Our glazing crews set heavy panes on building sites, and today each one ties up a crane or six people. We want a walk-behind vacuum glazing robot that one operator can drive and position, for sale and hire.

1. Payload: 600 kg with the pane held close in, 300 kg at full reach.
2. Reach: glass face 1.5 m ahead of the machine's body, and pane centre 3.3 m above ground, both with 300 kg. The ground under the pane is often a sill, trench or scaffold foot.
3. Panes: full rating on panes from 1.3 x 2.2 m. Take them from an upright rack or, up to 300 kg, lying flat 200 mm above ground. Also set 300 kg panes flat against a soffit at 2.8 m.
4. Placing: turn the pane to any angle in its own plane and 80 degrees to either side. Shift it 80 mm sideways in all without driving off.
5. Sites: rain, mud, 80 mm ground clearance, 3.5 km/h on the level, short 8 % ramps with full load, straight passages 1.4 m wide.
6. Mass: at most 2,100 kg.
7. Energy: no exhaust. 24 V like the rest of our fleet, about 5 kW of main motors. Ten panes a shift, each carried 50 m, then an overnight charge from 110 to 240 V.
8. Safety: if half the vacuum system fails, the rest holds the rated pane. With the power dead, the pane stays up and can be lowered. Overreaching must be prevented.
9. Volume and cost: 150 a year, works cost below 30,000 euros.
10. Maker: a small-series machinery builder with machining, sheet and plate work, welding, painting and hydraulic assembly. Its suppliers offer castings, forgings, mouldings, extrusions, electronics and standard drives.

## Design

**What 600 kg does to the machine**

The pane weighs 5.9 kN and hangs ahead of the front wheels, so tipping about the front axle governs the layout. Front outriggers would need to stand under the pane, where the brief puts sills and trenches. I use a counterweight.

A fixed boom that always reaches 1.5 m past the body puts the glass 1.91 m ahead of the axle. A telescope carries it at 1.30 m and extends only for lighter panes. The fixed boom would cost 600 x 0.61 = 366 kg m more, or about 220 kg of extra ballast. The telescope wins.

The ballast is 18 side plates of about 17 kg and seven rear plates of 27 kg, some 490 kg at 1.64 m behind the axle. That gives about 800 kg m against the pane's 600 x 1.30 = 780. The rest of the machine supplies the margin. At full reach the pane asks only 300 x 2.20 = 660, but the head and inner section move out 0.9 m too, which makes this the worst case: by the parts' estimated weights, some 220 kg then stays on the rear wheels, 1.64 m behind the axle. I estimate a tipping load of 1.5 times the rating, still to be tested.

A cast block would need a pattern. Laser-cut 25 mm S235 plates need none, and they hang one by one on M20 studs.

**Six cups in two triangles**

At 0.7 bar of vacuum, a 450 mm cup pulls 0.159 m2 x 70 kPa = 11.1 kN. Six pull 67 kN. On an upright pane only friction holds: with half the cups and a coefficient of 0.5, that is 16.7 kN against 5.9. Each circuit must hold twice the load, as the trade asks; with 300 mm cups it would hold 7.4 kN, only 1.26 times.

Four larger cups could match the force. After a failure, though, only two would remain, on one line, about which the pane can peel. With six, each circuit keeps three cups in a triangle around the pane's centre.

Columns 610 mm apart and rows 800 mm apart keep the lips within 1,150 x 2,140 mm, inside the smallest pane; columns 780 mm apart would make that 1,320 mm wide. This far in, the middle row's stems pass over the slewing motor as the frame turns, and pressed in by 30 mm they would strike it. A 25 mm spacer ring behind the hub flange keeps them 6 mm clear. Each circuit has its own pump, check valve, tank and gauge. Latching valves and a self-powered alarm need no supply to keep their state.

**Boom and lift**

Three S355 hollow sections, 200 x 160, 160 x 120 and 120 x 80 with 8 mm walls, leave 12 mm between faces all round. One size of acetal pad, 9.7 mm on a 2 mm shim, therefore fits all 32 places with 0.3 mm of play; the tail pads add spigots. Two 450 mm stages keep each closed section under 1.4 m long.

The inner section sees about 11.4 kNm at the middle section's mouth. Over 83 cm3 that is about 137 MPa.

With the boom level and closed, the pane asks 5.9 kN x 2.73 m = 16 kNm, and the boom and head about 9 more. Two 63 mm cylinders push 37.4 kN each at 12 MPa on a 463 mm lever, giving 35 kNm. At 60 degrees the lever shrinks to 298 mm and the moment to 22 kNm, but the load falls below 14.

**Tilting from floor to soffit**

Flat pick-up needs the head about 82 degrees below the boom, and a soffit at 2.8 m up to 76 above it. Over 158 degrees a cylinder acting directly on the head would drop to a fifth of its best lever. So an 80 mm cylinder works a rocker and a curved link, which turn the head from -100 to +80 degrees.

The tightest upright case is the boom at 60 degrees. The cylinder's 48.8 kN acts on an effective 121 mm, giving 5.9 kNm. Pane and head need about 5.4. The rocker pin is 42CrMo4 because I estimate up to 400 MPa of bending in it.

**Turning, swinging and shifting**

The cups sit 48 mm off the rotation axis, so a centred pane needs 5.9 kN x 0.048 = 280 Nm, and the cups with their stems, about 58 kg, another 27. A bought worm slewing drive gives 750 Nm and locks itself. That leaves about 75 mm for gripping off centre.

Swing turns about an upright axis when the pane is upright, so gravity doesn't oppose it. I made it manual, with a spring plunger every 30 degrees, to save cost: no actuator, valve section or hoses. With the plunger pulled, though, nothing holds a pane on sloping ground or one lying flat. A self-locking worm gear with its own motor must replace it: a hand crank would be out of reach with the pane 3.3 m up, and the limiter couldn't stop it. Still to be worked out are its torque with a pane lying flat, its place between knuckle and yoke, and its weight, for which the tilt cylinder has about 0.5 kNm left.

Side shift could sit at the head, but its weight would act on the worst lever. I put it at the front axle. A 50 mm cylinder moves the chassis 100 mm, and the two 50 mm chromed bars fixed in it slide through the axle's carrier. The cylinder's weaker side pulls 12 kN; 2,330 kg at a friction of 0.2 needs 4.6.

**Driving and steering**

A full load on an 8 % ramp, with 3 % rolling resistance, needs 2,520 x 9.81 x 0.11 = 2.7 kN. Driven rear wheels could carry as little as 220 kg together and grip with only 1.1 kN at a friction of 0.5, so the front wheels drive. A bought 3 kW transaxle peaks at 450 Nm a wheel: 2 x 450 / 0.24 = 3.75 kN.

Twin rear wheels steer by tiller on a kingpin in tapered roller bearings. If the unladen tail, about 1,140 kg, stands on one wheel, the 40 mm stub sees 11.2 kN x 52 mm / 6,280 mm3 = 93 MPa.

Hinged side legs put small wheels about 1.1 m from the centreline and just off the ground, to catch a lean when the pane is swung aside.

**Making 150 a year**

This volume doesn't repay dies or patterns. Structure is laser-cut plate and sawn tube, welded, with the main bearing seats reamed or bored afterwards. Spacers at the screws take up weld tolerance under the covers. Cylinders are turned from honed tube and chromed bar, and share glands and pistons by bore.

Bought parts include transaxle, power pack, slewing drive, cups, vacuum pumps, batteries, valves and radio remote.

**Oil, air and current**

Lift, tilt and telescope cylinders each carry a holding valve, with steel pipe to the other port, so no hose holds up a load. The boom's oil hoses loop behind the column; those to the second stage and the tilt run on through drag chains with a 47 mm bend radius. The chain hoses allow 32 mm.

A load moment limiter reads lift pressures, boom length and angle. At 105 % of the rating it stops lifting, reaching out and tilting, and lowering too unless the boom is right in.

With the power dead, a hand pump feeds the valve spools, which have hand levers. Lowering from 60 degrees takes 2.33 litres, about 93 double strokes.

**Assembly and service**

Weld, machine and paint the chassis. Then fit axle, steering, ballast, deck and batteries. The boom goes on as a preassembled unit, followed by lift cylinders, nose, linkage, head and cups. Covers go on last.

A hatch in the hood's left side reaches valve levers, oil filler and fuses at any boom angle. Each battery slides out sideways once covers and sill are off and the side leg is swung out.

**Check against the brief**

1. Payload: met by calculation for lift and rotation; tilt has under a tenth in hand on an estimated head weight, and is to be checked again with the swing's worm gear; stability to be tested.
2. Reach: met, over 1.7 m with lips and cup springs pressed in. Height: met, 3.8 m. Not both at once: at 3.3 m the glass is under 0.9 m ahead, and the buyer has yet to be asked whether that will do. If not, it takes a longer boom and more ballast.
3. Pane size: met, 1,150 x 2,140 mm over the lips. Flat pick-up and soffit: met by geometry. A flat pane must be taken with the boom partly out, so 600 kg panes must come from a rack.
4. Rotation: met, full turn. Swing: not met until the worm gear is in; it turns 90 degrees each way by hand, but it locks only every 30 degrees, so not at 80. Side shift: met, 100 mm, but with the rear wheels standing it also turns the machine up to 1.7 degrees each way, which the swing's worm gear must take out.
5. Clearance: met, 90 mm. Speed: met, 4 km/h. Ramp: met on peak torque, so short ramps only; stability on it to be tested. Passage: met, 1,224 mm over the ends of the cross arms, tiller straight. Rain and mud: to be tested.
6. Mass: met as drawn; 1,920 kg specified against 2,100, from my sum of parts. The swing's worm gear, its motor, the other changes below and any ballast for them must fit into the 180 kg left. To be weighed.
7. Supply: met, 24 V, 3 kW traction and 2 kW pump. Shift: about 80 Ah of 150, from 90 s driving at 150 A and two minutes' pumping at 110 A per pane, plus the vacuum pumps; to be tested. Charging: met, 25 A from 110 to 240 V; 80 / 25 = 3.2 hours and a slow finish fit into a night.
8. Half vacuum: met by calculation, 2.8 times the load at a friction of 0.5. The three cups' middle lies 102 mm off the pane's centre, so the worst cup takes 36 % of the load and holds 5.57 / (0.36 x 5.89) = 2.6 times its share, against the two that the trade asks for; wet glass to be tested. Dead power: holding and lowering provided, vacuum holding time to be tested. Overreach: to the front, limiter fitted, to be tested; to the side, not met until the limiter senses legs and swing.
9. Cost: not costed, and the swing's worm gear and motor add to it; parts and hours must be added up against the 30,000 euros before release. Plate ballast, shared cylinder parts and untooled pieces serve it.

Weak spots still open:
- Turning the tiller at a standstill takes about 210 N. It needs a longer arm or power assistance, unless the buyer, not asked so far, agrees to that force.
- Telescoping with a heavy pane swung aside may need 30 kN, above the 25.9 kN rated pull and near the 34.5 kN at relief. The stage cylinders must get more bore, or the pads less friction.
- Nothing senses whether the side legs are out. That can't stay: the limiter must sense legs and swing, and block swinging out, lifting, reaching out and driving wherever the load isn't safe with the legs as they stand. A wall glazed at 80 degrees is under 1 m from the centreline, so the leg on that side has to stay in; what load is safe there without it is still to be tested. The legs' switches and the swing's angle sensor have to be worked out together with the worm gear.

The model below still has the plunger, legs without switches, and the stage cylinders, pads and tiller described here. All of this must be settled before a machine is released.

design.py (build123d, millimetres) builds the pieces and their assembly, and ends with product, the parts list, where each made piece names the folder of its shop programs. Its other words: bodies: what moves as one, the first standing still; joins: how the copies of a body hold; joints: a tree, each at 0 in the pose drawn; stops: copies that meet at the end of a range; loops: pins that close a linkage; rolls: how it runs on the floor; springs: their two ends; cables: drawn only; order: each copy with the way it comes from, and how far; show: about six seconds of the product at work; along: threaded on before the wire is fixed; carries: the load of its use; yearly: how many are made in a year; spec: the ratings, loads, sizes and flows of such a product; drives: what moves each axis; tools: tool points with their payload. Part 1 of 5:

FILE: design.py
"""Six-cup walk-behind glazing robot, 600 kg, front-driven. x to its right, y forward, z up; origin under the front axle."""
import math
from functools import cache, wraps

from build123d import *


# ---------------------------------------------------------------- sizes
# Chassis
HOOD_HALF, HOOD_T, HOOD_FOOT, HOOD_EAVE, HOOD_CROWN, CROWN_HALF = 323, 2, 207, 668, 708, 130
HOOD_GAP, BONNET_GAP, COVER_GAP, WINDOW_PLAY = 3, 4, 2, 2  # room a side under hood, nose cover and valve cover, and across a window that goes over a tube
HOOD_REAR, SEAM_Y, NOSE_R, NOSE_Y = -1349, -445, 1450, 407
NOTCH_HALF, NOTCH_Y, ARCH_HALF, ARCH_TOP = 182, -1130, 48, 290
LOUVRE_L, LOUVRE_W, LOUVRE_H, LOUVRE_PITCH = 85, 12, 6, 30
HOOD_LOUVRES = [(y, 280 + LOUVRE_PITCH * k) for y, rows in ((-840, 7), (-710, 8), (-580, 8)) for k in range(rows)]
NOSE_LOUVRES = [(y, 340 + LOUVRE_PITCH * k) for y in (-325, -205) for k in range(7)]
HOOD_SCREWS, NOSE_SCREWS = [(-1130, 224), (-830, 224), (-530, 224), (-1205, 224)], [(-395, 300), (350, 250)]
EAVE_SCREWS, EAVE_T, TAB_SCREW, HOOD_TABS, STRAP_Y = [(-1300 + 200 * k, 650) for k in range(5)], 5, 22, (145, 266), (-457, -412)
HATCH_AT, HATCH, HATCH_LAP, CLINCH_HOLE = (-750, 548), (500, 164), (32, 12), 8.7  # in the hood's left side
HATCH_SCREWS = [(HATCH_AT[0] + i * (HATCH[0] / 2 + 18), HATCH_AT[1] + j * 60) for i in (-1, 1) for j in (-1, 1)]
HOOD_VENTS = [(i, y, z) for i in (1, -1) for y, z in HOOD_LOUVRES if i > 0 or z < HATCH_AT[1] - HATCH[1] / 2 - LOUVRE_PITCH]
SOCKET_AT, SOCKET_PITCH = (-975, 550), 110
HOOD_IN = HOOD_HALF - HOOD_T
FRAME_OUT, FRAME_T = HOOD_IN - HOOD_GAP, 12
FRAME_IN, BONNET_IN = FRAME_OUT - FRAME_T, FRAME_OUT + BONNET_GAP
BONNET_HALF = BONNET_IN + HOOD_T
CLEARANCE, FLOOR_T, SKIRT_Y, SKIRT_TOP, FRAME_FRONT = 90, 10, -1229, 205, 400
FLOOR_Z = CLEARANCE + FLOOR_T
LEAN, WALL_T = 13.4, 6
BEAM_SIDE, BEAM_HALF, BEAM_AT = 100, 500, (-335, 155)
BULKHEAD_Y = BEAM_AT[0] - BEAM_SIDE / 2
COLUMN_OUT, COLUMN_T, KEEL_TOP = 78, 15, 400
COLUMN_IN = COLUMN_OUT - COLUMN_T
TAIL_Y, TAIL_BOTTOM, TAIL_TOP, TAIL_T = -1725, 432, 668, 12
RIB = ((-1275, FLOOR_Z), (-1385, TAIL_BOTTOM))
COLUMN_BACK = ((-1493, TAIL_TOP), (-1528, 1010))
COLUMN_FRONT, TUBE_SLOT = ((-1329, 1093), (-1297, 917)), ((-1425, 925), (-1475, 1005))
HAND_PUMP_AT, HAND_PUMP_SCREWS, AERIAL_AT = (-1436, 765), [(x, y) for x in (-22, 22) for y in (-63, 63)], (-190, -1335, 975)  # on the column's left
STOP_UP, KEY_UP, ALARM_UP, PANEL_T, KEY_PLATE_T = 298, 218, 155, 5, 1
ISOLATOR_AT, ISOLATOR_PITCH, DRAINS = (245, 150), 66, [(0, -1200), (0, -450)]
SHOULDER_IN, SHOULDER_OUT, SHOULDER_FOOT, SHOULDER_EAVE, SHOULDER_RIDGE, SHOULDER_DEEP = 164, 179, 440, 612, 697, 172
SHOULDER_LID_L, PIPE_NOTCH_W, PIPE_NOTCH_DEEP = 115, 50, 20
BALLAST_T, BALLAST_H, REAR_PLATES, SIDE_PLATES, BALLAST_SLOT = 25, 240, 7, 9, (110, 30)
BALLAST_HALF = COLUMN_OUT + SIDE_PLATES * BALLAST_T
REAR_BOLTS, SIDE_BOLTS = [(0, 515), (0, 625)], [(-1664, 572), (-1468, 572)]
SIDE_STUD, REAR_STUD, TAIL_END_T = 275, 220, 20
# Front axle and side shift
FRONT_R, FRONT_W, FRONT_RIM, TRACK_HALF, HUB_FACE, WHEEL_PCD = 240, 150, 150, 462, 472, 112
SHIFT, BAR_D, BAR_Y, BAR_Z, SLEEVE_D, SLEEVE_HALF = 50, 50, 148, 362.5, 76, 235
CARRIER_Z, CARRIER_T, SHIFT_Z, SHIFT_BOSS_L, SHIFT_BOSS_D = 355, 15, 415, 55, 66
AXLE_SCREWS = [(x, y) for x in (-185, 185) for y in (-48, 48)]
# Steering
KINGPIN_Y, STEER, STEER_LOCK = -1640, -20, 80
REAR_R, REAR_W, REAR_RIM, REAR_TRACK, REAR_PCD = 200, 105, 119, 100, 106
HOUSING_D, HOUSING_Z, HOUSING_L, STEER_STOP_R, STEER_STOP_D = 95, 424, 256, 68, 20
REAR_HUB_X, REAR_HUB_L, TILLER_Z, TILLER_BOLT_Z, TILLER_HALF = 48, 80, 694, 722, 34.5
KINGPIN_D, KINGPIN_FOOT_D, STUB_D, REAR_AXLE_D, ROOT_R = 50, 70, 40, 50, 1
REAR_HUB_D, HUB_BEARING_W, HUB_WASHER_T = 80, 19, 5
POST_FOOT, POST_L, HANDLE_LEAN, HANDLE_L = (-195, 782), 410, 25, 195  # upright, so that the raised boom's cover clears it by 20
POST_PIVOT, POST_STAY, HANDLE_FOOT, HANDLE_SCREWS = (36, 26), (36, 115), (24, 335), (20, 58)
TILLER_FOLD, TILLER_STOP_D, TILLER_T, FRICTION_T = 50, 16, 8, 2  # the post folds back to walk behind
CHEEK_IN, SPACER_L = TILLER_HALF + FRICTION_T, 2 * TILLER_HALF - 8.2
# Support legs
LEG_AT, LEG_TILT, LEG_SIDE, LEG_L, LEG_LOCK, LEG_OPEN, LEG_WHEEL = (373, -425, 155), 7, 50, 720, 70, 96.5, 110
# Boom: s along it from the pivot, h across it
PIVOT, BOOM_ANGLE, BOOM_LOW, BOOM_HIGH = (-1429, 1160), 20, -15, 60
BOOM_H, BOOM_WALL, HEEL_T, DISC_T = 175, 8, 15, 10
OUTER, MIDDLE, INNER = (160, 200, -40, 1320), (120, 160, 330, 1710), (80, 120, 830, 2180)  # wide, high, from, to
PAD_W, PAD_T, PAD_PITCH, OUTER_PADS, MIDDLE_PADS, TAIL_PADS = 20, 9.7, 45, 1245, 1635, 72
PAD_L, PAD_KEYS = 3 * PAD_PITCH, [(k * PAD_PITCH, 0) for k in (-1, 0, 1)]
SHIM_T, SPIGOT_D = 2, 14
STAGE_STROKE, MIDDLE_OUT, INNER_OUT = 450, 320, 440
RAM_H, RAM1_X, RAM2_X, RAM1_S, COLLAR_S, COLLAR_T, COLLAR_HALF = 337, 40, -42, 410, 1650, 20, 108
REEL_S, REEL_D, REEL_WIRE = 690, 120, (-125, 125)  # length and angle sensor on the boom's left
LIFT_X, LIFT_BASE, LIFT_TOP, LIFT_STROKE, LIFT_LUG_X = 121, (-1235, 740), (1052, -34), 545, 147
LIFTING_BAR = (412, 412)
TRAY_S, TRAY_L, TRAY_H, TRAY_SCREWS = 440, 690, 148, (80, 610)
COVER_OUTLINE, COVER_T = [(-46, 290), (-220, 290), (-220, 108), (-150, 50)], 3
COVER_SCREWS, DISPLAY_H = [(-20, 150), (-20, 240)], 225
GAUGES, GAUGE_D, GAUGE_PCD = [(-165, 160), (-165, 240)], 50, 60
DUCT_S, DUCT_L, DUCT_SIDE, MANIFOLD_H = -40, 270, 80, 42
DUCT_SCREWS = [(x, -15) for x in (-20, 20)]
ACCUMULATOR_SCREWS = [(x, s) for x in (-54, 54) for s in (600, 800)]
CHAIN_X, CHAIN_W, CHAIN_H, CHAIN_R, CHAIN_PITCH, TROUGH_H, TROUGH_T = -163, 90, 30, 62, 42, 255, 3
CHAIN_SCREWS, LANES = 40, [-32.5 + 17 * k for k in range(4)] + [34]  # four hoses and a cable
CHAIN_1, CHAIN_2 = (720, 1000, 965), (1480, 1640, 2292)  # bend, lower end, upper end
TROUGH_S, RAIL_S = (330, 1140), (925, MIDDLE[3])
RAIL_H, TROUGH_WALL, RAIL_WALL = TROUGH_H + TROUGH_T + 2 * CHAIN_R, 26, 36
NOSE_IN, NOSE_T, FLANGE_T = 68, 15, 20
NOSE_S = INNER[3] + 2 * FLANGE_T
NOSE_TIE, VENT_D = (2380, 190), 5  # between the nose plates
NOSE_BOLTS, FILTER_SCREWS = [(x, h) for x in (-46, 46) for h in (70, 270)], [(-20, 46), (20, 46)]
# Tilt linkage: the link keeps a lever of 73 or more about the tilt pin, and the cylinder's stroke ends are the stops
TILT_PIN, ROCKER_PIN, TRUNNION = (2735, 207), (2580, 165), (2190, 495)
ROCKER_L, LINK_L, LINK_BOW, CRANK_R, CRANK_ANGLE, LINK_T = 325, 290, 65, 140, 48, 20
TILT, TILT_LOW, TILT_HIGH, TILT_STROKE, TRUNNION_PCD, TRUNNION_T, TRUNNION_BUSH = -BOOM_ANGLE, -100, 80, 435, 58, 10, 20
# Head: v ahead of the tilt pin, w above it
SWING_V, SWING, KNUCKLE_HALF, CLEVIS_IN, HEAD_T = 200, 90, 54, 75, 20
INDEX_R, INDEX_D, INDEX_STEP, INDEX_STROKE, SECTOR_RIM, PLUNGER_D = 95, 25, 30, 16, 30, 36
LINK_HOLLOW_D, LINK_HOLLOW_X, LINK_HOLLOW_V = 160, 130, 25
UNION_SIDE, UNION_PITCH, ROTOR_PITCH, UNION_T = 36, 70, 58, 6
YOKE_V, SLEW_T, SLEW_SPACER_T, SLEW_PCD, RING_PCD, HUB_D, HUB_T = 340, 100, 25, 250, 200, 330, 15
HUB_V = YOKE_V + HEAD_T + SLEW_T + SLEW_SPACER_T
SLEEVE, SLEEVE_WALL, ARM, HOLE_PITCH = 60, 4, 50, 85
FRAME_V = HUB_V + HUB_T + SLEEVE / 2
ARM_V, NUT_HOLE = FRAME_V - (SLEEVE - ARM) / 2 + SLEEVE_WALL, 28
SPINE_HALF, ROW, CUP_X, ARM_END, MIDDLE_END, HUB_LOCK, SIDE_LOCK = 945, 800, 305, 612, 550, 205, 220
GUIDE_D, SPRING_L, CUP_V, CUP_PIVOT, CUP_D, LIP_D, CUP_DEEP, CUP_SCREW = 36, 95, 712, 34, 450, 540, 43, 42
CUP_UP, CUP_PORT, SPRING_D, SPRING_WIRE, STEM_TRAVEL = (SLEEVE + GUIDE_D) / 2, (-40, -95), 33, 4, 30
STEM_HEAD, STEM_FLATS, STEM_COLLAR, STEM_NOSE, CLEVIS_T = 44, 32, 4, 26, 4
CLEVIS_HALF, STEM_PIVOT = STEM_FLATS / 2 + FRICTION_T + CLEVIS_T, CUP_V - CUP_PIVOT - FRAME_V + SLEEVE / 2
SPINE_TIES, TUBE_BESIDE = (-502, -332, 332, 502), ARM / 2 + 4.2
# Cylinders
BARREL_D, FLANGE_PITCH = {50: 63, 63: 76, 80: 95}, {50: 90, 63: 102}
GLAND_SEAT, GLAND_THREAD = 2, 6  # over the bore
SEAL_LEAD, SEAL_ANGLE, WELD_ANGLE, WELD_ROOT, EDGE_BREAK = 3, 20, 35, 1.5, 0.8
ROD_D, ROD_THREAD, NUT_ROOM, PISTON_L, GLAND_L, GLAND_LIP, CAP_T, CAP_PILOT, ROD_GROOVE = 35, 50, 31, 40, 52, 8, 12, 6, 20
PORT_BACK, PORT_FRONT, PORT_H, ROD_END_L, ROD_END_W, FLANGE_BACK, TRUNNION_BACK = 24, 45, 18, 90, 50, 77, 95
DEAD = CAP_PILOT + NUT_ROOM + PISTON_L + GLAND_L
BOSS_D, BUSH_D = {30: 54, 40: 70}, {30: 36, 40: 46, 50: 58}
FLOATING, FLOAT_HOLE, FLOAT_L, WASHER_T, GAUGE_PORT = ("Shift", "Second stage"), 34, FLANGE_T + 0.4, 4, (62, 0, 38)
# Each pin's keeper reaches so far from it, in this direction on its lug
KEEPER_R, KEEPER_T, KEEPER_PITCH = {30: 33, 40: 40}, 6, {30: 16, 40: 26}
KEEP_BACK, KEEP_UP, KEEP_PIVOT, KEEP_CRANK = 180, 90, -110, -45
G14, G14_PITCH = 13.16, 1.337  # ISO 228 G1/4
# Under the hood
BAY_X, BATTERY, BATTERY_Y, FOAM, FOAM_GAP, CLAMP_T = 190, (172, 485, 240), -907, 10, 7, 3
SILL_HALF, SILL_FOOT, SILL_TOP, SILL_PITCH, SILL_SCREWS, POST_T = 276, 100.5, 240, 530, (120, 190), 15
TANK_D, TANK_L, TANK_Y, TANK_FEET, TANK_PITCH = 159, 230, -530, 70, 190
DECK_T, DECK_HALF, DECK_Y, DECK_WINDOW_Y, BULKHEAD_WINDOW_Z = 8, 300, (-1130, -400), -678, 310
DECK_Z, DECK_SCREWS = KEEL_TOP + DECK_T, (-1118, -830, -412)
BOX_Y, BOX_HALF, BOX_DEEP, BOX_HIGH, BOX_T, BOX_NOTCH = -975, 235, 250, 100, 1.5, 35
ENTRY_T, ENTRY_H, FUSE_WINDOW = 20, 32, (160, 80)
PACK_Y, PACK_SCREWS = -535, [(x, y) for x in (-45, 45) for y in (-92, 92)]
BOARD_AT, BOARD, BOARD_T, BOARD_EDGE, STANDOFF_H = (115, -1020), (200, 120), 1.6, 6, 10
PLUG_PITCH, PLUG_Y = 5.08, 36
PLUGS = {**{name: (x, PLUG_Y) for name, x in (("J2", -86), ("J3", -68), ("J4", -22), ("J5", 24), ("J9", 66))},  # pin 1
         **{name: (x, -PLUG_Y) for name, x in (("J6", -86), ("J8", -61), ("J13", -46), ("J7", -31), ("J1", 4), ("J10", 24), ("J11", 66))}, "J14": (0, 0)}
UNITS = {"Traction controller": (160, 140, 70), "Fuse block": (150, 50, 45), "Main contactor": (60, 50, 70), "Radio receiver": (100, 50, 30),
         "Vacuum pump": (130, 80, 110), "Vacuum valve block": (70, 60, 75), "Charger": (260, 100, 150), "Sequence valve": (80, 80, 60),
         "Moment limiter": (80, 50, 35), "Boom sensor": (REEL_D, 60, 70)}
BOX_UNITS = {"Traction controller": (-130, -1015), "Fuse block": (-135, -900), "Main contactor": (15, -900), "Radio receiver": (150, -905)}
STUDS = {"Traction controller": 4, "Fuse block": 7, "Main contactor": 2}
PUMP_AT, VALVE_AT, LIMITER_AT, CHARGER_Z, HOOD_EARTH, FRAME_EARTH = (215, -770), (101, -765), (0, -765), 260, (-870, 560), (-300, 400)

STEEL, MILD, SHEET, C45, CHROMED, ACETAL = "structural steel S355", "mild steel S235", "steel DC01", "steel C45", "hardened shaft steel", "acetal (POM)"
PURPLE, GREY, DARK, BLACK, ZINC = "#a545ad paint", "#b3b5aa paint", "#3c4044 paint", "#1e1f22 paint", "zinc steel"
COARSE = {3: 0.5, 4: 0.7, 5: 0.8, 6: 1, 8: 1.25, 10: 1.5, 12: 1.75, 16: 2, 20: 2.5, 24: 3}
X, Y, Z = Vector(1, 0, 0), Vector(0, 1, 0), Vector(0, 0, 1)
UP, CUT = (Align.CENTER, Align.CENTER, Align.MIN), Mode.SUBTRACT


# ---------------------------------------------------------------- worked out from the sizes
def polar(r, angle, about=(0, 0)):
    return about[0] + r * math.cos(math.radians(angle)), about[1] + r * math.sin(math.radians(angle))


def heading(a, b):
    return math.degrees(math.atan2(b[1] - a[1], b[0] - a[0]))


def turned_by(point, angle, about=(0, 0)):
    return polar(math.hypot(*point), heading((0, 0), point) + angle, about)


def circle_of(pcd, angles):
    return [polar(pcd / 2, a) for a in angles]


def ends(pitch):
    return [(-pitch / 2, 0), (pitch / 2, 0)]


def lift_top(angle):
    return turned_by(LIFT_TOP, angle, PIVOT)


def linkage(tilt):
    """Crank pin and rocker tip on the boom, for a tilt of the head against it."""
    crank = polar(CRANK_R, CRANK_ANGLE + tilt, TILT_PIN)
    span = math.dist(ROCKER_PIN, crank)
    opening = math.degrees(math.acos((ROCKER_L ** 2 + span ** 2 - LINK_L ** 2) / (2 * ROCKER_L * span)))
    return crank, polar(ROCKER_L, heading(ROCKER_PIN, crank) + opening, ROCKER_PIN)


def foot_holes(unit, at=(0, 0), angle=0):
    return [turned_by(spot, angle, at) for spot in ends(UNITS[unit][0] + 18)]


CRANK_PIN, ROCKER_TIP = linkage(TILT)
CROWN_SLOPE = heading((CROWN_HALF, HOOD_EAVE), (HOOD_HALF, HOOD_CROWN))
FACET_R = NOSE_R / math.cos(math.radians(CROWN_SLOPE)) - 4
NOSE_DROP = NOSE_R - math.sqrt(NOSE_R ** 2 - (NOSE_Y - SEAM_Y) ** 2)
SHOULDER_PIN = turned_by((LIFT_BASE[0] - SKIRT_Y, LIFT_BASE[1] - SKIRT_TOP), -LEAN)
GABLE = ((COLUMN_OUT, SHOULDER_RIDGE), (SHOULDER_OUT, SHOULDER_EAVE))
BOOM_TOP, BOOM_BOTTOM, BOOM_HALF = BOOM_H + OUTER[1] / 2, BOOM_H - OUTER[1] / 2, OUTER[0] / 2
COVER_IN = BOOM_HALF + COVER_GAP
FRONT_BOLTS, REAR_WHEEL_BOLTS = circle_of(WHEEL_PCD, range(0, 360, 72)), circle_of(REAR_PCD, range(0, 360, 72))
SLEW_BOLTS = circle_of(SLEW_PCD, [22.5 + 45 * k for k in range(8)])
RING_BOLTS = circle_of(RING_PCD, [q + a for q in range(0, 360, 90) for a in (30, 60)])
BOARD_HOLES = [(i * (BOARD[0] / 2 - BOARD_EDGE), j * (BOARD[1] / 2 - BOARD_EDGE)) for i in (-1, 0, 1) for j in (-1, 1)]
STANDOFFS = [(BOARD_AT[0] + x, BOARD_AT[1] + y) for x, y in BOARD_HOLES]
BOX_SCREWS = [spot for unit, at in BOX_UNITS.items() for spot in foot_holes(unit, at)]
LID_SCREWS = [(i * (BOX_HALF + 20), j * 90) for i in (-1, 1) for j in (-1, 1)]
VACUUM_SCREWS = [spot for i in (-1, 1) for spot in foot_holes("Vacuum pump", (i * PUMP_AT[0], PUMP_AT[1])) + foot_holes("Vacuum valve block", (i * VALVE_AT[0], VALVE_AT[1]), 90)]
SILL_BOLTS = [(BATTERY_Y + y, z) for y, _ in ends(SILL_PITCH) for z in SILL_SCREWS]
TRUNNION_BOLTS = circle_of(TRUNNION_PCD, range(45, 360, 90))
TANK_SCREWS = [(i * BAY_X + x, TANK_Y + j * TANK_FEET) for i in (-1, 1) for j in (-1, 1) for x, _ in ends(TANK_PITCH)]
TILLER_PIVOT = (POST_FOOT[0] - POST_PIVOT[0], POST_FOOT[1] + POST_PIVOT[1])
TILLER_STOP = polar((POST_PIVOT[0] + TILLER_STOP_D / 2) / math.cos(math.radians(TILLER_FOLD / 2)), TILLER_FOLD / 2, TILLER_PIVOT)
HOOD_FIXINGS = HOOD_SCREWS + [turned_by((TAB_SCREW, up), LEAN, (SKIRT_Y, SKIRT_TOP)) for up in HOOD_TABS]
FUSES_AT = (BOX_UNITS["Fuse block"][0], BOX_UNITS["Fuse block"][1] - BOX_Y)
STEM_CORNER = (STEM_NOSE, STEM_HEAD / 2 - EDGE_BREAK)  # a cup rocks until its clevis meets this
CUP_ROCK = round(heading((0, 0), STEM_CORNER) - math.degrees(math.acos((CUP_PIVOT - CLEVIS_T) / math.hypot(*STEM_CORNER))), 1)
GAUGE_SCREWS = circle_of(GAUGE_PCD, range(0, 360, 120))
HANDLE_HOLES = [polar(along, 90 - HANDLE_LEAN, HANDLE_FOOT) for along in HANDLE_SCREWS]
SHIFT_FACE = FRAME_IN - SHIFT_BOSS_L - SHIFT - 5 - GLAND_LIP - FLANGE_BACK
RAM1_BACK = RAM1_S + BOSS_D[30] / 2 + CAP_T
RAMS = {  # bore, stroke, bare rod when closed
    "Lift": (63, LIFT_STROKE, 2), "Tilt": (80, TILT_STROKE, 9), "Shift": (50, 2 * SHIFT, 5), "Second stage": (63, STAGE_STROKE, 1),
    "First stage": (63, STAGE_STROKE, COLLAR_S - MIDDLE_OUT - RAM1_BACK - STAGE_STROKE - DEAD - GLAND_LIP)}
LIFT_CLOSED = BOSS_D[40] / 2 + CAP_T + LIFT_STROKE + DEAD + GLAND_LIP + RAMS["Lift"][2] + ROD_END_L
TILT_CLOSED = TRUNNION_BACK + GLAND_LIP + RAMS["Tilt"][2] + ROD_END_L

# ---------------------------------------------------------------- features
PIECES, MAKERS, _features = {}, {}, []


def piece(name, **facts):
    """Lists a piece. Its solid carries its machined features (holes, turned steps, threads, folds) as .features."""
    def register(build):
        @cache
        @wraps(build)
        def make():
            _features.clear()
            solid = build()
            solid.features = list(_features)
            return solid
        PIECES[name], MAKERS[name] = facts, make
        return make
    return register


def made(name, material, finish, **facts):
    return piece(name, folder=name.lower().replace(" ", "_"), material=material, finish=finish, **facts)


def bought(name, sold_as, material, finish, grams, **facts):
    return piece(name, bought=sold_as, material=material, finish=finish, grams=grams, **facts)


def closed(runs):
    """The face inside a chain of corners and arcs, each given as (start, middle, end)."""
    edges = []
    for (a, mid, b), following in zip(runs, runs[1:] + runs[:1]):
        if (a - b).length > 1e-6:
            edges.append(Edge.make_three_point_arc(a, mid, b))
        if (b - following[0]).length > 1e-6:
            edges.append(Edge.make_line(b, following[0]))
    face = Face(Wire(edges))
    return face if face.normal_at().Z > 0 else -face


def shape(*corners):
    """A polygon of (x, y) or (x, y, corner radius)."""
    spots, runs = [Vector(*c[:2]) for c in corners], []
    for k, (corner, here) in enumerate(zip(corners, spots)):
        r = corner[2] if len(corner) > 2 else 0
        back, on = (spots[k - 1] - here).normalized(), (spots[(k + 1) % len(spots)] - here).normalized()
        half = math.acos(max(-1, back.dot(on))) / 2
        reach = r / math.tan(half)
        runs.append((here + back * reach, here + (back + on).normalized() * (r / math.sin(half) - r), here + on * reach) if r else (here,) * 3)
    return closed(runs)


def belt(*rounds):
    """The outline that runs anticlockwise round circles (x, y, r): r = 0 is a corner, a negative r a hollow."""
    normals = [heading(a, b) - math.degrees(math.acos(max(-1, min(1, (a[2] - b[2]) / math.dist(a[:2], b[:2]))))) for a, b in zip(rounds, rounds[1:] + rounds[:1])]
    runs = []
    for k, (x, y, r) in enumerate(rounds):
        sweep = (normals[k] - normals[k - 1]) % 360 - 360 * (r < 0)
        runs.append(tuple(Vector(*polar(r, normals[k - 1] + sweep * f, (x, y))) for f in (0, 0.5, 1)))
    return closed(runs)


def rect(x0, y0, x1, y1, r=0):
    return shape((x0, y0, r), (x1, y0, r), (x1, y1, r), (x0, y1, r))


def oblong(w, h, r=0, at=(0, 0)):
    return rect(at[0] - w / 2, at[1] - h / 2, at[0] + w / 2, at[1] + h / 2, r)


def disc(d, at=(0, 0)):
    return Face(Wire.make_circle(d / 2, Plane((*at, 0))))


def hexagon(flats):
    return shape(*circle_of(flats / math.cos(math.pi / 6), range(0, 360, 60)))


def mirrored(*half):
    """Corners of the right half, and those of the left after them."""
    return [*half, *[(-c[0], *c[1:]) for c in reversed(half)]]


def window(*faces, plane=Plane.XY):
    extrude([plane * face for face in faces], 1000, both=True, mode=CUT)


def holes(d, *spots):
    window(*[disc(d, spot) for spot in spots])


def rod(d, length, at=(0, 0, 0), way=Z, mode=Mode.ADD):
    add(Solid.make_cylinder(d / 2, length, Plane(at, z_dir=way)), mode=mode)


def block(x0, y0, z0, x1, y1, z1, r=0, mode=Mode.ADD):
    extrude(Pos(0, 0, z0) * rect(x0, y0, x1, y1, r), z1 - z0, mode=mode)


def spun(*corners, mode=Mode.ADD):
    """Revolves an outline of (radius, z) about z."""
    revolve(Plane.XZ * shape(*corners), Axis.Z, mode=mode)


def machined(kind, d, depth, spots, way=-Z, blind=False, pitch=None):
    """Holes that are drilled, reamed, bored or tapped. A spot (x, y) lies on top of a plate as thick as the hole is deep."""
    pitch = pitch or COARSE.get(d)
    cutters = []
    for spot in spots:
        at = Vector(*spot, depth) if len(spot) == 2 else Vector(spot)
        _features.append(dict(kind=kind, d=d, depth=depth, at=tuple(at), way=tuple(way), blind=blind, pitch=pitch))
        cutters.append(Solid.make_cylinder(d / 2, depth, Plane(at, z_dir=way)))
        if blind:
            core, end = (d - pitch, depth + 3 * pitch) if kind == "tap" else (d, depth)
            cutters[-1] = cutters[-1].fuse(Solid.make_cylinder(core / 2, end, Plane(at, z_dir=way)), Solid.make_cone(core / 2, 0, 0.3 * core, Plane(at + way * end, z_dir=way)))
    add(cutters, mode=CUT)


def tapped(d, depth, spots, way=-Z, **more):
    machined("tap", d, depth, spots, way, **more)


def drilled(d, depth, spots, way=-Z, **more):
    machined("drill", d, depth, spots, way, **more)


def bored(d, depth, spots, way=-Z):
    machined("bore", d, depth, spots, way)


def reamed(d, depth, spots, way=-Z):
    machined("ream", d, depth, spots, way)


def keeper_hole(pin_d, t, at, angle):
    """For the screw that a pin's keeper fits over; a pin can go in from either side."""
    tapped(8, t, [polar(KEEPER_R[pin_d], angle, at)])


def taper(length, angle=SEAL_ANGLE):
    """A lead-in for a seal: how deep and how long."""
    return round(length * math.tan(math.radians(angle)), 1), length


def stepped(steps, z, inside, tapers):
    """The (diameter, z) corners of steps (d, length) or (d, length, thread pitch). Every edge that faces an end has a lead-in: at 45 degrees, or as tapers gives it for that corner."""
    way, corners = -1 if inside else 1, []
    for k, (d, length, *pitch) in enumerate(steps):
        leads = []
        for side, edge in ((steps[:k], z), (steps[k + 1:], z + length)):
            rise = min([way * (d - other[0]) / 2 for other in side], default=9)
            lead = min(round(0.7 * pitch[0], 1) if pitch else EDGE_BREAK, rise) if rise > 0.4 else 0
            leads.append(tapers.get((d, edge), (lead, lead)))
        corners += [(d - 2 * way * leads[0][0], z), (d, z + leads[0][1]), (d, z + length - leads[1][1]), (d - 2 * way * leads[1][0], z + length)]
        z += length
    return [c for k, c in enumerate(corners) if k == 0 or math.dist(c, corners[k - 1]) > 1e-6]


def turned(outer, inner=(), z=0, tapers=(), roots=()):
    """A round piece from its steps along z, outside and through its bore. roots: the corners (d, z) of loaded shoulders, which get a radius."""
    tapers = dict(tapers)
    outside = stepped(outer, z, False, tapers)
    inside = stepped(inner, z, True, tapers) if inner else [(0, z), (0, outside[-1][1])]
    _features.append(dict(kind="turned", outer=outer, inner=inner, z=z, tapers=tapers, roots=roots))
    spun(*[(d / 2, at, ROOT_R * ((d, at) in roots)) for d, at in outside + inside[::-1]])


def folded(corners, t, r, y0, y1):
    """Sheet from y0 to y1 whose underside runs through corners (x, z), with the metal on its left."""
    spots = [Vector(*c) for c in corners]
    lefts = [Z.cross((b - a).normalized()) for a, b in zip(spots, spots[1:])]
    under, over = [], []
    for k, spot in enumerate(spots):
        before, after = lefts[max(k - 1, 0)], lefts[min(k, len(lefts) - 1)]
        turn = before.cross(after).Z
        radii = (0, 0) if abs(turn) < 1e-6 else (r + t, r) if turn > 0 else (r, r + t)
        under.append((spot.X, spot.Y, radii[0]))
        over.append((*tuple(spot + (before + after) * (t / (1 + before.dot(after))))[:2], radii[1]))
    _features.append(dict(kind="folded", under=under, t=t, r=r))
    extrude(Plane.XZ.offset(-y1) * shape(*under, *over[::-1]), y1 - y0)


def rolled(r, angle, y0, y1):
    """Cover sheet whose top starts level at the origin and rolls down along +x."""
    runs = [tuple(Vector(*polar(radius, 90 - angle * f, (0, -r))) for f in way) for radius, way in ((r, (0, 0.5, 1)), (r - HOOD_T, (1, 0.5, 0)))]
    _features.append(dict(kind="rolled", r=r, angle=angle))
    extrude(Plane.XZ.offset(-y1) * closed(runs), y1 - y0)


def tube(w, h, wall, z0, z1):
    """Cold-formed hollow section, EN 10219."""
    _features.append(dict(kind="sawn", section=dict(type="box", w=w, h=h, wall=wall, r=2 * wall), span=(z0, z1)))
    extrude(Pos(0, 0, z0) * (oblong(w, h, 2 * wall) - oblong(w - 2 * wall, h - 2 * wall, wall)), z1 - z0)


def pipe(d, wall, z0, z1):
    _features.append(dict(kind="sawn", section=dict(type="tube", d=d, wall=wall), span=(z0, z1)))
    extrude(Pos(0, 0, z0) * (disc(d) - disc(d - 2 * wall)), z1 - z0)


def louvres(planes):
    """Pressed louvres, open toward -y of each plane, which lies on the outside of the sheet."""
    half, w, h = LOUVRE_L / 2, LOUVRE_W / 2, LOUVRE_H
    hood = Solid.extrude(Plane.YZ.offset(-half) * shape((-w, -HOOD_T), (w, -HOOD_T), (w, 0), (-w, h)), X * LOUVRE_L)
    hood &= Solid.extrude(Plane.XZ.offset(-w) * shape(*mirrored((half, -HOOD_T), (half, 0), (half - h, h))), -Y * LOUVRE_W)
    room = Pos(0, 0, -HOOD_T) * hood
    add([plane * hood for plane in planes])
    add([plane * room for plane in planes], mode=CUT)


def thread(d, start, end, male=False, pitch=None):
    return {"male": male, "d": d, "pitch": pitch or COARSE[d], "from": list(start), "to": list(end)}


def along_z(d, z0, z1, male=False, pitch=None, spots=((0, 0),)):
    return [thread(d, (*spot, z0), (*spot, z1), male, pitch) for spot in spots]


# ---------------------------------------------------------------- chassis weldment
OPENINGS = {  # ways for cables, hoses and hands, each lined with an edge strip, and the thickness of their plates
    "Tube slot": (belt(*[(*end, 18) for end in TUBE_SLOT]), COLUMN_T), "Keel hole": (disc(40, (-1060, 355)), COLUMN_T), "Column window": (oblong(100, 90, 15, (0, 70)), PANEL_T),
    "Bulkhead window": (oblong(130, 70, 30, (0, BULKHEAD_WINDOW_Z)), FRAME_T), "Deck window": (oblong(180, 56, 20, (0, DECK_WINDOW_Y)), DECK_T), "Hatch": (oblong(*HATCH, 0, HATCH_AT), HOOD_T)}


@made("Floor", STEEL, PURPLE)
def make_floor():
    with BuildPart() as p:
        back = SKIRT_Y + FRAME_T
        extrude(shape(*mirrored((COLUMN_OUT, RIB[0][0]), (COLUMN_OUT, back), (FRAME_IN, back), (FRAME_IN, BULKHEAD_Y))), FLOOR_T)
        holes(25, *DRAINS)
        tapped(8, FLOOR_T, TANK_SCREWS)
    return p.part


@made("Column plate", STEEL, PURPLE)
def make_column_plate():
    """Keel, column and tail in one plate."""
    with BuildPart() as p:
        front = BULKHEAD_Y - FRAME_T
        extrude(belt((*RIB[0], 0), (front, FLOOR_Z, 0), (front, KEEL_TOP, 0), (-1130, KEEL_TOP + 30, -30), (*LIFT_BASE, 52), (*COLUMN_FRONT[1], 0), (*COLUMN_FRONT[0], 0), (*PIVOT, 68),
                     (*COLUMN_BACK[1], 0), (*COLUMN_BACK[0], 0), (TAIL_Y, TAIL_TOP, 0), (TAIL_Y, TAIL_BOTTOM, 0), (*RIB[1], 0)), COLUMN_T)
        window(OPENINGS["Tube slot"][0])  # the vacuum tubes leave here
        window(OPENINGS["Keel hole"][0])  # battery link
        holes(BOSS_D[40] + 0.4, PIVOT)
        reamed(40, COLUMN_T, [LIFT_BASE])
        tapped(20, COLUMN_T, SIDE_BOLTS)
        tapped(6, 14, [(y, KEEL_TOP, COLUMN_T / 2) for y in DECK_SCREWS], -Y, blind=True)
    return p.part


@made("Side frame", STEEL, PURPLE)
def make_side_frame():
    with BuildPart() as p:
        extrude(shape((SKIRT_Y, CLEARANCE), (-ARCH_HALF, CLEARANCE, 10), (-ARCH_HALF, ARCH_TOP, 40), (ARCH_HALF, ARCH_TOP, 40), (ARCH_HALF, 130, 10), (FRAME_FRONT, 190), (FRAME_FRONT, 330),
                      (200, 460, 60), (-250, 460, 60), (-420, KEEL_TOP, 30), (-580, SILL_TOP, 80), (SKIRT_Y - (SILL_TOP - SKIRT_TOP) * math.tan(math.radians(LEAN)), SILL_TOP), (SKIRT_Y, SKIRT_TOP)), FRAME_T)
        window(rect(BATTERY_Y - SILL_HALF - 1, FLOOR_Z - 0.5, BATTERY_Y + SILL_HALF + 1, SILL_TOP + 20))  # the battery slides out here, just over the edge
        window(oblong(BEAM_SIDE + WINDOW_PLAY, BEAM_SIDE + WINDOW_PLAY, 8, (BEAM_AT[0], BEAM_AT[1] + WINDOW_PLAY / 2)))
        holes(BAR_D + 3, (-BAR_Y, BAR_Z), (BAR_Y, BAR_Z))
        holes(SHIFT_BOSS_D + 0.4, (0, SHIFT_Z))
        tapped(6, FRAME_T, HOOD_SCREWS[2:] + NOSE_SCREWS)
    return p.part


@made("Sill post", STEEL, PURPLE)
def make_sill_post():
    with BuildPart() as p:
        extrude(rect(-17, FLOOR_Z, 17, SILL_TOP - 5), POST_T)
        tapped(8, POST_T, [(0, z) for z in SILL_SCREWS])
    return p.part


@made("Ballast pad", STEEL, PURPLE)
def make_ballast_pad():  # lengthens the thread of a ballast stud; tapped with the column plate
    with BuildPart() as p:
        extrude(disc(50), FLOOR_T)
        tapped(20, FLOOR_T, [(0, 0)])
    return p.part


@made("Bulkhead", STEEL, PURPLE)
def make_bulkhead():
    with BuildPart() as p:
        extrude(rect(-FRAME_IN, FLOOR_Z, FRAME_IN, KEEL_TOP), FRAME_T)
        window(*[Pos(x, 0) * OPENINGS["Bulkhead window"][0] for x in (-BAY_X, BAY_X)])
    return p.part


@made("Cross beam", STEEL, PURPLE)
def make_cross_beam():
    with BuildPart() as p:
        tube(BEAM_SIDE, BEAM_SIDE, 5, -BEAM_HALF, BEAM_HALF)
    return p.part


@made("Front tie", STEEL, PURPLE)
def make_front_tie():
    with BuildPart() as p:
        extrude(rect(-FRAME_IN, 190, FRAME_IN, 330), FRAME_T)
        tapped(6, FRAME_T, foot_holes("Charger", (0, CHARGER_Z)))
    return p.part


@made("Skirt", STEEL, PURPLE)
def make_skirt():
    with BuildPart() as p:
        extrude(rect(COLUMN_OUT, CLEARANCE, FRAME_IN, SKIRT_TOP), FRAME_T)
    return p.part


def rear_wall():
    """Leans back, and rises beside the column as the back of a shoulder."""
    edge = FRAME_OUT - 0.5
    extrude(shape((COLUMN_OUT, 0), (FRAME_IN, 0), (FRAME_IN, 39), (edge, 39), (edge, 472, 6), (SHOULDER_OUT, 502), GABLE[1], GABLE[0]), WALL_T)


@made("Rear wall", STEEL, PURPLE)
def make_rear_wall():
    with BuildPart() as p:
        rear_wall()
    return p.part


@made("Isolator wall", STEEL, PURPLE)
def make_isolator_wall():  # the left rear wall
    with BuildPart() as p:
        rear_wall()
        holes(50, ISOLATOR_AT)
        tapped(5, WALL_T, [(ISOLATOR_AT[0] + x, ISOLATOR_AT[1]) for x, _ in ends(ISOLATOR_PITCH)])
    return p.part


@made("Hood tab", STEEL, PURPLE)
def make_hood_tab():  # takes a screw in the hood's rear edge
    with BuildPart() as p:
        extrude(rect(WALL_T, -15, 40, 15), WALL_T)
        tapped(6, WALL_T, [(TAB_SCREW, 0)])
    return p.part


@made("Shoulder plate", STEEL, PURPLE)
def make_shoulder_plate():
    with BuildPart() as p:
        top = SHOULDER_EAVE - 4.7
        extrude(shape((WALL_T, SHOULDER_FOOT), (SHOULDER_DEEP, SHOULDER_FOOT), (SHOULDER_DEEP, top, 25), (WALL_T, top)), COLUMN_T)
        reamed(40, COLUMN_T, [SHOULDER_PIN])
        keeper_hole(40, COLUMN_T, SHOULDER_PIN, KEEP_BACK)
    return p.part


@made("Shoulder gusset", STEEL, PURPLE)
def make_shoulder_gusset():
    with BuildPart() as p:
        extrude(rect(COLUMN_OUT, WALL_T, SHOULDER_IN, 150), FRAME_T)
    return p.part


@made("Shoulder lid", STEEL, PURPLE)
def make_shoulder_lid():
    with BuildPart() as p:
        extrude(rect(5.1, WALL_T, math.dist(*GABLE), SHOULDER_LID_L), WALL_T)
        slope = math.radians(-heading(*GABLE))
        pipe = (LIFT_X - COLUMN_OUT) / math.cos(slope) + WALL_T / 2 * math.tan(slope)
        window(oblong(PIPE_NOTCH_W, 2 * PIPE_NOTCH_DEEP, 10, (pipe, SHOULDER_LID_L)))  # room for the lift cylinder's steel pipe with the boom right up
    return p.part


@made("Rib plate", STEEL, PURPLE)
def make_rib_plate():
    with BuildPart() as p:
        extrude(rect(-COLUMN_IN, 0, COLUMN_IN, round(math.dist(*RIB)) - 8), FLOOR_T)
    return p.part


def panel_holes(*spots):
    """IEC 60947-5-1: 22.3 with a notch against turning."""
    window(*[disc(22.3, (x, y)) + rect(x - 1.6, y, x + 1.6, y + 13) for x, y in spots])


@made("Column back", STEEL, PURPLE)
def make_column_back():
    with BuildPart() as p:
        extrude(rect(-COLUMN_IN, 0, COLUMN_IN, round(math.dist(*COLUMN_BACK))), PANEL_T)
        window(OPENINGS["Column window"][0])
        panel_holes((0, STOP_UP), (0, KEY_UP), (0, ALARM_UP))
    return p.part


@made("Key plate", SHEET, ZINC)
def make_key_plate():
    with BuildPart() as p:
        extrude(oblong(70, 86, 4), KEY_PLATE_T)
        panel_holes((0, 0))
    return p.part


@made("Column front", STEEL, PURPLE)
def make_column_front():
    with BuildPart() as p:
        extrude(rect(-COLUMN_IN, 0, COLUMN_IN, round(math.dist(*COLUMN_FRONT))), FLOOR_T)
    return p.part


@made("Tail end", STEEL, PURPLE)
def make_tail_end():  # its seams are dressed flush for the ballast
    with BuildPart() as p:
        extrude(rect(-COLUMN_IN, TAIL_BOTTOM, COLUMN_IN, TAIL_TOP), TAIL_END_T)
        tapped(20, TAIL_END_T, REAR_BOLTS)
    return p.part


@made("Tail top", STEEL, PURPLE)
def make_tail_top():
    with BuildPart() as p:
        extrude(rect(-COLUMN_IN, TAIL_Y + TAIL_END_T, COLUMN_IN, COLUMN_BACK[0][0] + FLOOR_T), TAIL_T)
        holes(HOUSING_D + 0.4, (0, KINGPIN_Y))
        holes(STEER_STOP_D + 0.3, (0, KINGPIN_Y + STEER_STOP_R))
    return p.part


@made("Tail bottom", STEEL, PURPLE)
def make_tail_bottom():
    with BuildPart() as p:
        extrude(rect(-COLUMN_IN, TAIL_Y + TAIL_END_T, COLUMN_IN, RIB[1][0] + FLOOR_T), TAIL_T)
        holes(HOUSING_D + 0.4, (0, KINGPIN_Y))
    return p.part


@made("Kingpin housing", STEEL, PURPLE)
def make_kingpin_housing():  # seats for two 32010 cups, bored after welding
    with BuildPart() as p:
        turned([(HOUSING_D, HOUSING_L)], [(79.4, 20), (71, HOUSING_L - 40), (79.4, 20)])
        bored(79.95, 20, [(0, 0, HOUSING_L)])
        bored(79.95, 20, [(0, 0, 0)], Z)
    return p.part


@made("Steering stop", STEEL, PURPLE)
def make_steering_stop():
    with BuildPart() as p:
        turned([(STEER_STOP_D, 48)])
    return p.part


@made("Bar ring", STEEL, PURPLE)
def make_bar_ring():  # reamed in line with the opposite one after welding; the play lets the bars find the carrier's pitch before their screws are set
    with BuildPart() as p:
        turned([(80, 18)], [(BAR_D - 0.4, 18)])
        reamed(BAR_D + 0.2, 18, [(0, 0, 0)], Z)
        tapped(10, 20, [(0, 40, 9)], -Y)
    return p.part


@made("Shift boss", STEEL, PURPLE)
def make_shift_boss():  # a cup in whose floor the shift rod floats; its nut is reached from outside
    with BuildPart() as p:
        reach = SHIFT_BOSS_L - WASHER_T
        turned([(SHIFT_BOSS_D, FRAME_T), (SHIFT_BOSS_D + 6, reach)], [(56, FRAME_T + reach - FLANGE_T), (FLOAT_HOLE, FLANGE_T)], -FRAME_T)
    return p.part


@made("Leg bracket", STEEL, PURPLE)
def make_leg_bracket():
    with BuildPart() as p:
        reach = BULKHEAD_Y - LEG_AT[1]
        extrude(shape((-45, reach), (100, reach), (100, -20, 30), (25, -95, 30), (-45, -95, 15)), FLOOR_T)
        drilled(20.2, FLOOR_T, [(0, 0)])
        drilled(12.2, FLOOR_T, [polar(LEG_LOCK, -90), polar(LEG_LOCK, LEG_OPEN - 90)])
    return p.part


@made("Remote shelf", MILD, PURPLE)
def make_remote_shelf():
    with BuildPart() as p:
        folded([(0, 0), (142, 0), (142, 60)], 4, 5, -50, 50)
    return p.part


@made("Shelf cheek", MILD, PURPLE)
def make_shelf_cheek():  # keeps the remote control from sliding off
    with BuildPart() as p:
        extrude(shape((30, 0), (142, 0, 9), (142, 60), (30, 60, 10)), 4)
    return p.part


@made("Pump pad", STEEL, PURPLE)
def make_pump_pad():
    with BuildPart() as p:
        extrude(oblong(70, 154, 8), FRAME_T)
        tapped(8, FRAME_T, HAND_PUMP_SCREWS)
    return p.part


@made("Aerial bracket", STEEL, PURPLE)
def make_aerial_bracket():  # holds the aerial clear of the column
    with BuildPart() as p:
        root = -COLUMN_OUT - AERIAL_AT[0]
        extrude(belt((0, 0, 18), (root, -20, 0), (root, 20, 0)), FLOOR_T)
        tapped(12, FLOOR_T, [(0, 0)])
    return p.part


@made("Rear ballast", MILD, GREY)
def make_rear_ballast():
    with BuildPart() as p:
        extrude(rect(-BALLAST_HALF, TAIL_BOTTOM - 6, BALLAST_HALF, TAIL_BOTTOM - 6 + BALLAST_H, 6), BALLAST_T)
        window(*[oblong(*BALLAST_SLOT, 6, (x, 608)) for x in (-128, 128)])
        drilled(22, BALLAST_T, REAR_BOLTS)
    return p.part


@made("Side ballast", MILD, GREY)
def make_side_ballast():
    with BuildPart() as p:
        top, toe = TAIL_BOTTOM + BALLAST_H, -1322
        extrude(shape((TAIL_Y, TAIL_BOTTOM, 4), (toe, TAIL_BOTTOM, 15), (toe - BALLAST_H * math.tan(math.radians(LEAN)), top, 15), (TAIL_Y, top, 4)), BALLAST_T)
        window(oblong(*BALLAST_SLOT, 6, (-1556, 630)))
        drilled(22, BALLAST_T, SIDE_BOLTS)
    return p.part


# ---------------------------------------------------------------- covers
@made("Hood", SHEET, PURPLE)
def make_hood():
    with BuildPart() as p:
        drop = HOOD_T / math.cos(math.radians(CROWN_SLOPE))
        half = [(CROWN_HALF - 0.2, HOOD_CROWN - HOOD_T), (HOOD_IN, HOOD_EAVE - drop + 0.4), (HOOD_IN, HOOD_FOOT)]
        folded([(-x, z) for x, z in half[::-1]] + half, HOOD_T, 4, HOOD_REAR, SEAM_Y - 1)
        window(shape((HOOD_REAR - 9, 0), (SKIRT_Y - 10, 0), (SKIRT_Y - 10, HOOD_FOOT), (HOOD_REAR, HOOD_EAVE - 20), (HOOD_REAR - 9, HOOD_EAVE - 20)), plane=Plane.YZ)
        edge = (NOTCH_HALF + 0.5, HOOD_CROWN - (NOTCH_HALF - CROWN_HALF) * math.tan(math.radians(CROWN_SLOPE)))
        extrude(Plane.XZ.offset(-NOTCH_Y) * shape(*mirrored(polar(-20, 90 - CROWN_SLOPE, edge), polar(20, 90 - CROWN_SLOPE, edge))), NOTCH_Y - HOOD_REAR, mode=CUT)
        window(*[disc(6.6, spot) for spot in HOOD_FIXINGS + EAVE_SCREWS], plane=Plane.YZ)
        for d, spots in ((50, [SOCKET_AT]), (5.5, [(SOCKET_AT[0] + y, SOCKET_AT[1]) for y, _ in ends(SOCKET_PITCH)])):
            extrude([Plane.YZ.offset(FRAME_IN) * disc(d, spot) for spot in spots], 20, mode=CUT)
        extrude([Plane.YZ.offset(-FRAME_IN) * face for face in (OPENINGS["Hatch"][0], *[disc(CLINCH_HOLE, spot) for spot in HATCH_SCREWS])], -20, mode=CUT)
        louvres([Plane((i * HOOD_HALF, y, z), i * Y, i * X) for i, y, z in HOOD_VENTS])
    return p.part


@made("Service hatch", SHEET, PURPLE)
def make_service_hatch():  # comes off sideways by hand, wherever the boom stands: valve levers, oil filler and fuses lie behind it
    with BuildPart() as p:
        extrude(oblong(HATCH[0] + 2 * HATCH_LAP[0], HATCH[1] + 2 * HATCH_LAP[1], 10, HATCH_AT), HOOD_T)
        holes(7, *HATCH_SCREWS)
    return p.part


@made("Eave rail", MILD, ZINC)
def make_eave_rail():  # takes the screws under the hood's eave and stiffens it
    with BuildPart() as p:
        (first, z), (last, _) = EAVE_SCREWS[0], EAVE_SCREWS[-1]
        extrude(rect(first - 15, z - 12, last + 15, z + 10, 3), EAVE_T)
        tapped(6, EAVE_T, EAVE_SCREWS)
    return p.part


@made("Seam strap", SHEET, PURPLE)
def make_seam_strap():
    """Welded to the nose cover, it laps over the hood."""
    with BuildPart() as p:
        half = [(CROWN_HALF, HOOD_CROWN + 0.5), (BONNET_HALF, HOOD_EAVE + 2), (BONNET_HALF, HOOD_FOOT)]
        folded([(-x, z) for x, z in half[::-1]] + half, HOOD_T, 2, *STRAP_Y)
    return p.part

def nose_side(hand):
    """hand = 1 for the right side, -1 for the left; the outer face is on top."""
    with BuildPart() as p:
        centre, sweep = (SEAM_Y, HOOD_EAVE - NOSE_R), math.degrees(math.asin((NOSE_Y - SEAM_Y) / NOSE_R))
        corners = [(SEAM_Y, HOOD_FOOT), (-ARCH_HALF, HOOD_FOOT), (-ARCH_HALF, ARCH_TOP), (ARCH_HALF, ARCH_TOP), (ARCH_HALF, HOOD_FOOT), (NOSE_Y, HOOD_FOOT)]
        arc = [polar(NOSE_R, 90 - sweep * f, centre) for f in (1, 0.5, 0)]
        extrude(closed([(Vector(hand * y, z),) * 3 for y, z in corners] + [tuple(Vector(hand * y, z) for y, z in arc)]), HOOD_T)
        holes(6.6, *[(hand * y, z) for y, z in NOSE_SCREWS])
        louvres([Plane((hand * y, z, HOOD_T)) for y, z in NOSE_LOUVRES])
    return p.part


@made("Nose side right", SHEET, PURPLE)
def make_nose_side_right():
    return nose_side(1)


@made("Nose side left", SHEET, PURPLE)
def make_nose_side_left():
    return nose_side(-1)


@made("Nose crown", SHEET, PURPLE)
def make_nose_crown():
    with BuildPart() as p:
        rolled(NOSE_R, math.degrees(math.asin((NOSE_Y - SEAM_Y) / NOSE_R)), -CROWN_HALF, CROWN_HALF)
    return p.part


def nose_facet(hand):
    """Rolled about a sloping axis, so that both its edges run in upright planes."""
    with BuildPart() as p:
        rolled(FACET_R, math.degrees(math.asin((NOSE_Y - SEAM_Y) / FACET_R)), -300, 300)
        outward = Vector(0, -hand * math.cos(math.radians(CROWN_SLOPE)), math.sin(math.radians(CROWN_SLOPE)))
        split(bisect_by=Plane(outward * 0.1, z_dir=outward))
        split(bisect_by=Plane(outward * (BONNET_IN - CROWN_HALF - 0.1), z_dir=-outward))
    return p.part


@made("Nose facet right", SHEET, PURPLE)
def make_nose_facet_right():
    return nose_facet(1)


@made("Nose facet left", SHEET, PURPLE)
def make_nose_facet_left():
    return nose_facet(-1)


@made("Nose front", SHEET, PURPLE)
def make_nose_front():
    with BuildPart() as p:
        extrude(shape(*mirrored((BONNET_HALF, HOOD_FOOT), (BONNET_HALF, HOOD_EAVE - NOSE_DROP + 0.5), (CROWN_HALF, HOOD_CROWN - NOSE_DROP + 0.5))), HOOD_T)
    return p.part


# ---------------------------------------------------------------- side shift
@made("Carrier plate", STEEL, BLACK)
def make_carrier_plate():
    with BuildPart() as p:
        extrude(oblong(2 * SLEEVE_HALF - 20, 2 * BAR_Y - SLEEVE_D), CARRIER_T)
        drilled(13, CARRIER_T, AXLE_SCREWS)
    return p.part


@made("Carrier sleeve", STEEL, BLACK)
def make_carrier_sleeve():  # the seats of its bushes are reamed after welding
    with BuildPart() as p:
        seat = [(BUSH_D[50] - 0.4, 50), (BUSH_D[50] + 1, 6)]  # with a run-out for the reamer
        turned([(SLEEVE_D, 2 * SLEEVE_HALF)], [*seat, (54, 2 * SLEEVE_HALF - 112), *seat[::-1]], -SLEEVE_HALF)
        for i in (1, -1):
            reamed(BUSH_D[50], 53, [(0, 0, i * SLEEVE_HALF)], -i * Z)
    return p.part


def cradle(ram, x, y, top):
    """The open slot and the two tapped holes that take a flanged cylinder."""
    bore = RAMS[ram][0]
    half = BARREL_D[bore] / 2 + 0.5
    window(rect(x - half, y - half, x + half, top + 40, half - 0.1))
    tapped(10, COLLAR_T, [(x + dx, y) for dx, _ in ends(FLANGE_PITCH[bore])])


@made("Shift bracket", STEEL, BLACK)
def make_shift_bracket():
    with BuildPart() as p:
        extrude(shape(*mirrored((95, CARRIER_Z + CARRIER_T), (62, SHIFT_Z + 25, 10))), COLLAR_T)
        cradle("Shift", 0, SHIFT_Z, SHIFT_Z + 25)
    return p.part


@made("Shift bar", CHROMED, "chrome")
def make_shift_bar():  # chromed bar f7, as sold
    with BuildPart() as p:
        turned([(BAR_D, 2 * FRAME_OUT - 1)], z=0.5 - FRAME_OUT)
    return p.part


# ---------------------------------------------------------------- steering
@made("Kingpin", STEEL, ZINC, threads=along_z(45, HOUSING_Z + HOUSING_L, TILLER_Z, True, 1.5))
def make_kingpin():
    with BuildPart() as p:
        foot, seat = REAR_R - 45, KINGPIN_D - 0.02
        turned([(KINGPIN_FOOT_D, HOUSING_Z - foot - 6), (60, 6), (seat, HOUSING_L - 4), (42.6, 4), (45, TILLER_Z - HOUSING_Z - HOUSING_L, 1.5), (35.95, 70)], z=foot, roots=[(seat, HOUSING_Z)])
        drilled(REAR_AXLE_D + 0.2, KINGPIN_FOOT_D, [(KINGPIN_FOOT_D / 2, 0, REAR_R)], -X)
        drilled(10.2, 36, [(18, 0, TILLER_BOLT_Z)], -X)
    return p.part


@made("Rear axle", STEEL, ZINC)
def make_rear_axle():  # each stub bears the whole tail, as on a stone or step
    with BuildPart() as p:
        seat = STUB_D - 0.02
        stub = [(seat, REAR_HUB_L - 1), (19.6, 5), (24, 33, 3)]
        turned([*stub[::-1], (REAR_AXLE_D, 2 * REAR_HUB_X), *stub], z=-REAR_HUB_X - sum(step[1] for step in stub), roots=[(seat, i * REAR_HUB_X) for i in (1, -1)])
    return p.part


@made("Rear hub", STEEL, "#5a4a48 paint")
def make_rear_hub():
    with BuildPart() as p:
        seat = (67.96, HUB_BEARING_W)  # for a 32008 cup
        turned([(REAR_HUB_D, 50), (132, 12), (REAR_HUB_D, 18)], [seat, (60, REAR_HUB_L - 2 * HUB_BEARING_W), seat])
        tapped(10, 12, [(*spot, 62) for spot in REAR_WHEEL_BOLTS])
    return p.part


@made("Hub spacer", STEEL, ZINC)
def make_hub_spacer():  # faced to suit its hub, it sets the end float of the two cones
    with BuildPart() as p:
        length = REAR_HUB_L - 2 * HUB_BEARING_W
        turned([(STUB_D + 8, length)], [(STUB_D + 0.3, length)])
    return p.part


@made("Hub washer", STEEL, ZINC)
def make_hub_washer():
    with BuildPart() as p:
        extrude(disc(REAR_AXLE_D) - disc(24.5), HUB_WASHER_T)
    return p.part


@made("Tiller hub", STEEL, PURPLE)
def make_tiller_hub():
    with BuildPart() as p:
        turned([(52, 120)], [(36.05, 120)], TILLER_Z)
        drilled(10.2, 52, [(26, 0, TILLER_BOLT_Z)], -X)
    return p.part


@made("Stop disc", STEEL, PURPLE)
def make_stop_disc():
    """Its two flanks meet the steering stop at full lock."""
    with BuildPart() as p:
        flank = [turned_by((along, -STEER_STOP_D / 2), 90 - STEER_LOCK) for along in (30, 120)]
        extrude(disc(160), 8)
        window(shape(*mirrored(*flank, (120, 120))) - disc(100))
        holes(52.4, (0, 0))
    return p.part


@made("Tiller web", STEEL, PURPLE)
def make_tiller_web():
    with BuildPart() as p:
        extrude(rect(-CHEEK_IN, -60, CHEEK_IN, 45), TILLER_T)
        holes(52.4, (0, 0))
    return p.part


@made("Tiller cheek", STEEL, PURPLE)
def make_tiller_cheek():
    with BuildPart() as p:
        extrude(shape((45, 750), (45, 815), (-25, 815, 20), (-70, 850, 30), (-150, 842, 60), (-280, 853, 8), (-280, 787, 8), (-105, 787, 30), (-70, 750, 20)), TILLER_T)
        drilled(12.5, TILLER_T, [TILLER_PIVOT])
        drilled(TILLER_STOP_D + 0.2, TILLER_T, [TILLER_STOP])
    return p.part


@made("Tiller stop", STEEL, PURPLE)
def make_tiller_stop():  # the post meets it upright and folded; welded in one cheek only, so that the pivot bolt can draw them together
    with BuildPart() as p:
        turned([(TILLER_STOP_D, 2 * (CHEEK_IN + TILLER_T))], z=-CHEEK_IN - TILLER_T)
    return p.part


@made("Post boss", STEEL, BLACK)
def make_post_boss():  # the pivot bolt clamps through it
    with BuildPart() as p:
        turned([(25, SPACER_L)], [(12.5, SPACER_L)], -SPACER_L / 2)
    return p.part


@made("Tiller post", MILD, BLACK)
def make_tiller_post():
    with BuildPart() as p:
        folded([(-TILLER_HALF, 72), (-TILLER_HALF, 0), (TILLER_HALF, 0), (TILLER_HALF, 72)], 4, 5, 0, POST_L)  # 72 deep at its foot
        window(shape((130, 72), (310, 52), (365, 72), (365, 99), (130, 99)), plane=Plane.YZ)
        for i in (1, -1):
            drilled(9, 4, [(i * TILLER_HALF, up, depth) for depth, up in [POST_STAY, *HANDLE_HOLES]], -i * X)
            drilled(12.5, 4, [(i * TILLER_HALF, *POST_PIVOT[::-1])], -i * X)
    return p.part


@made("Tiller handle", STEEL, BLACK)
def make_tiller_handle():
    with BuildPart() as p:
        tube(60, 40, 4, 0, HANDLE_L)
        drilled(15.2, 60, [(30, 0, z) for z in HANDLE_SCREWS], -X)
        drilled(9, 60, [(30, 0, HANDLE_L - 20)], -X)
    return p.part
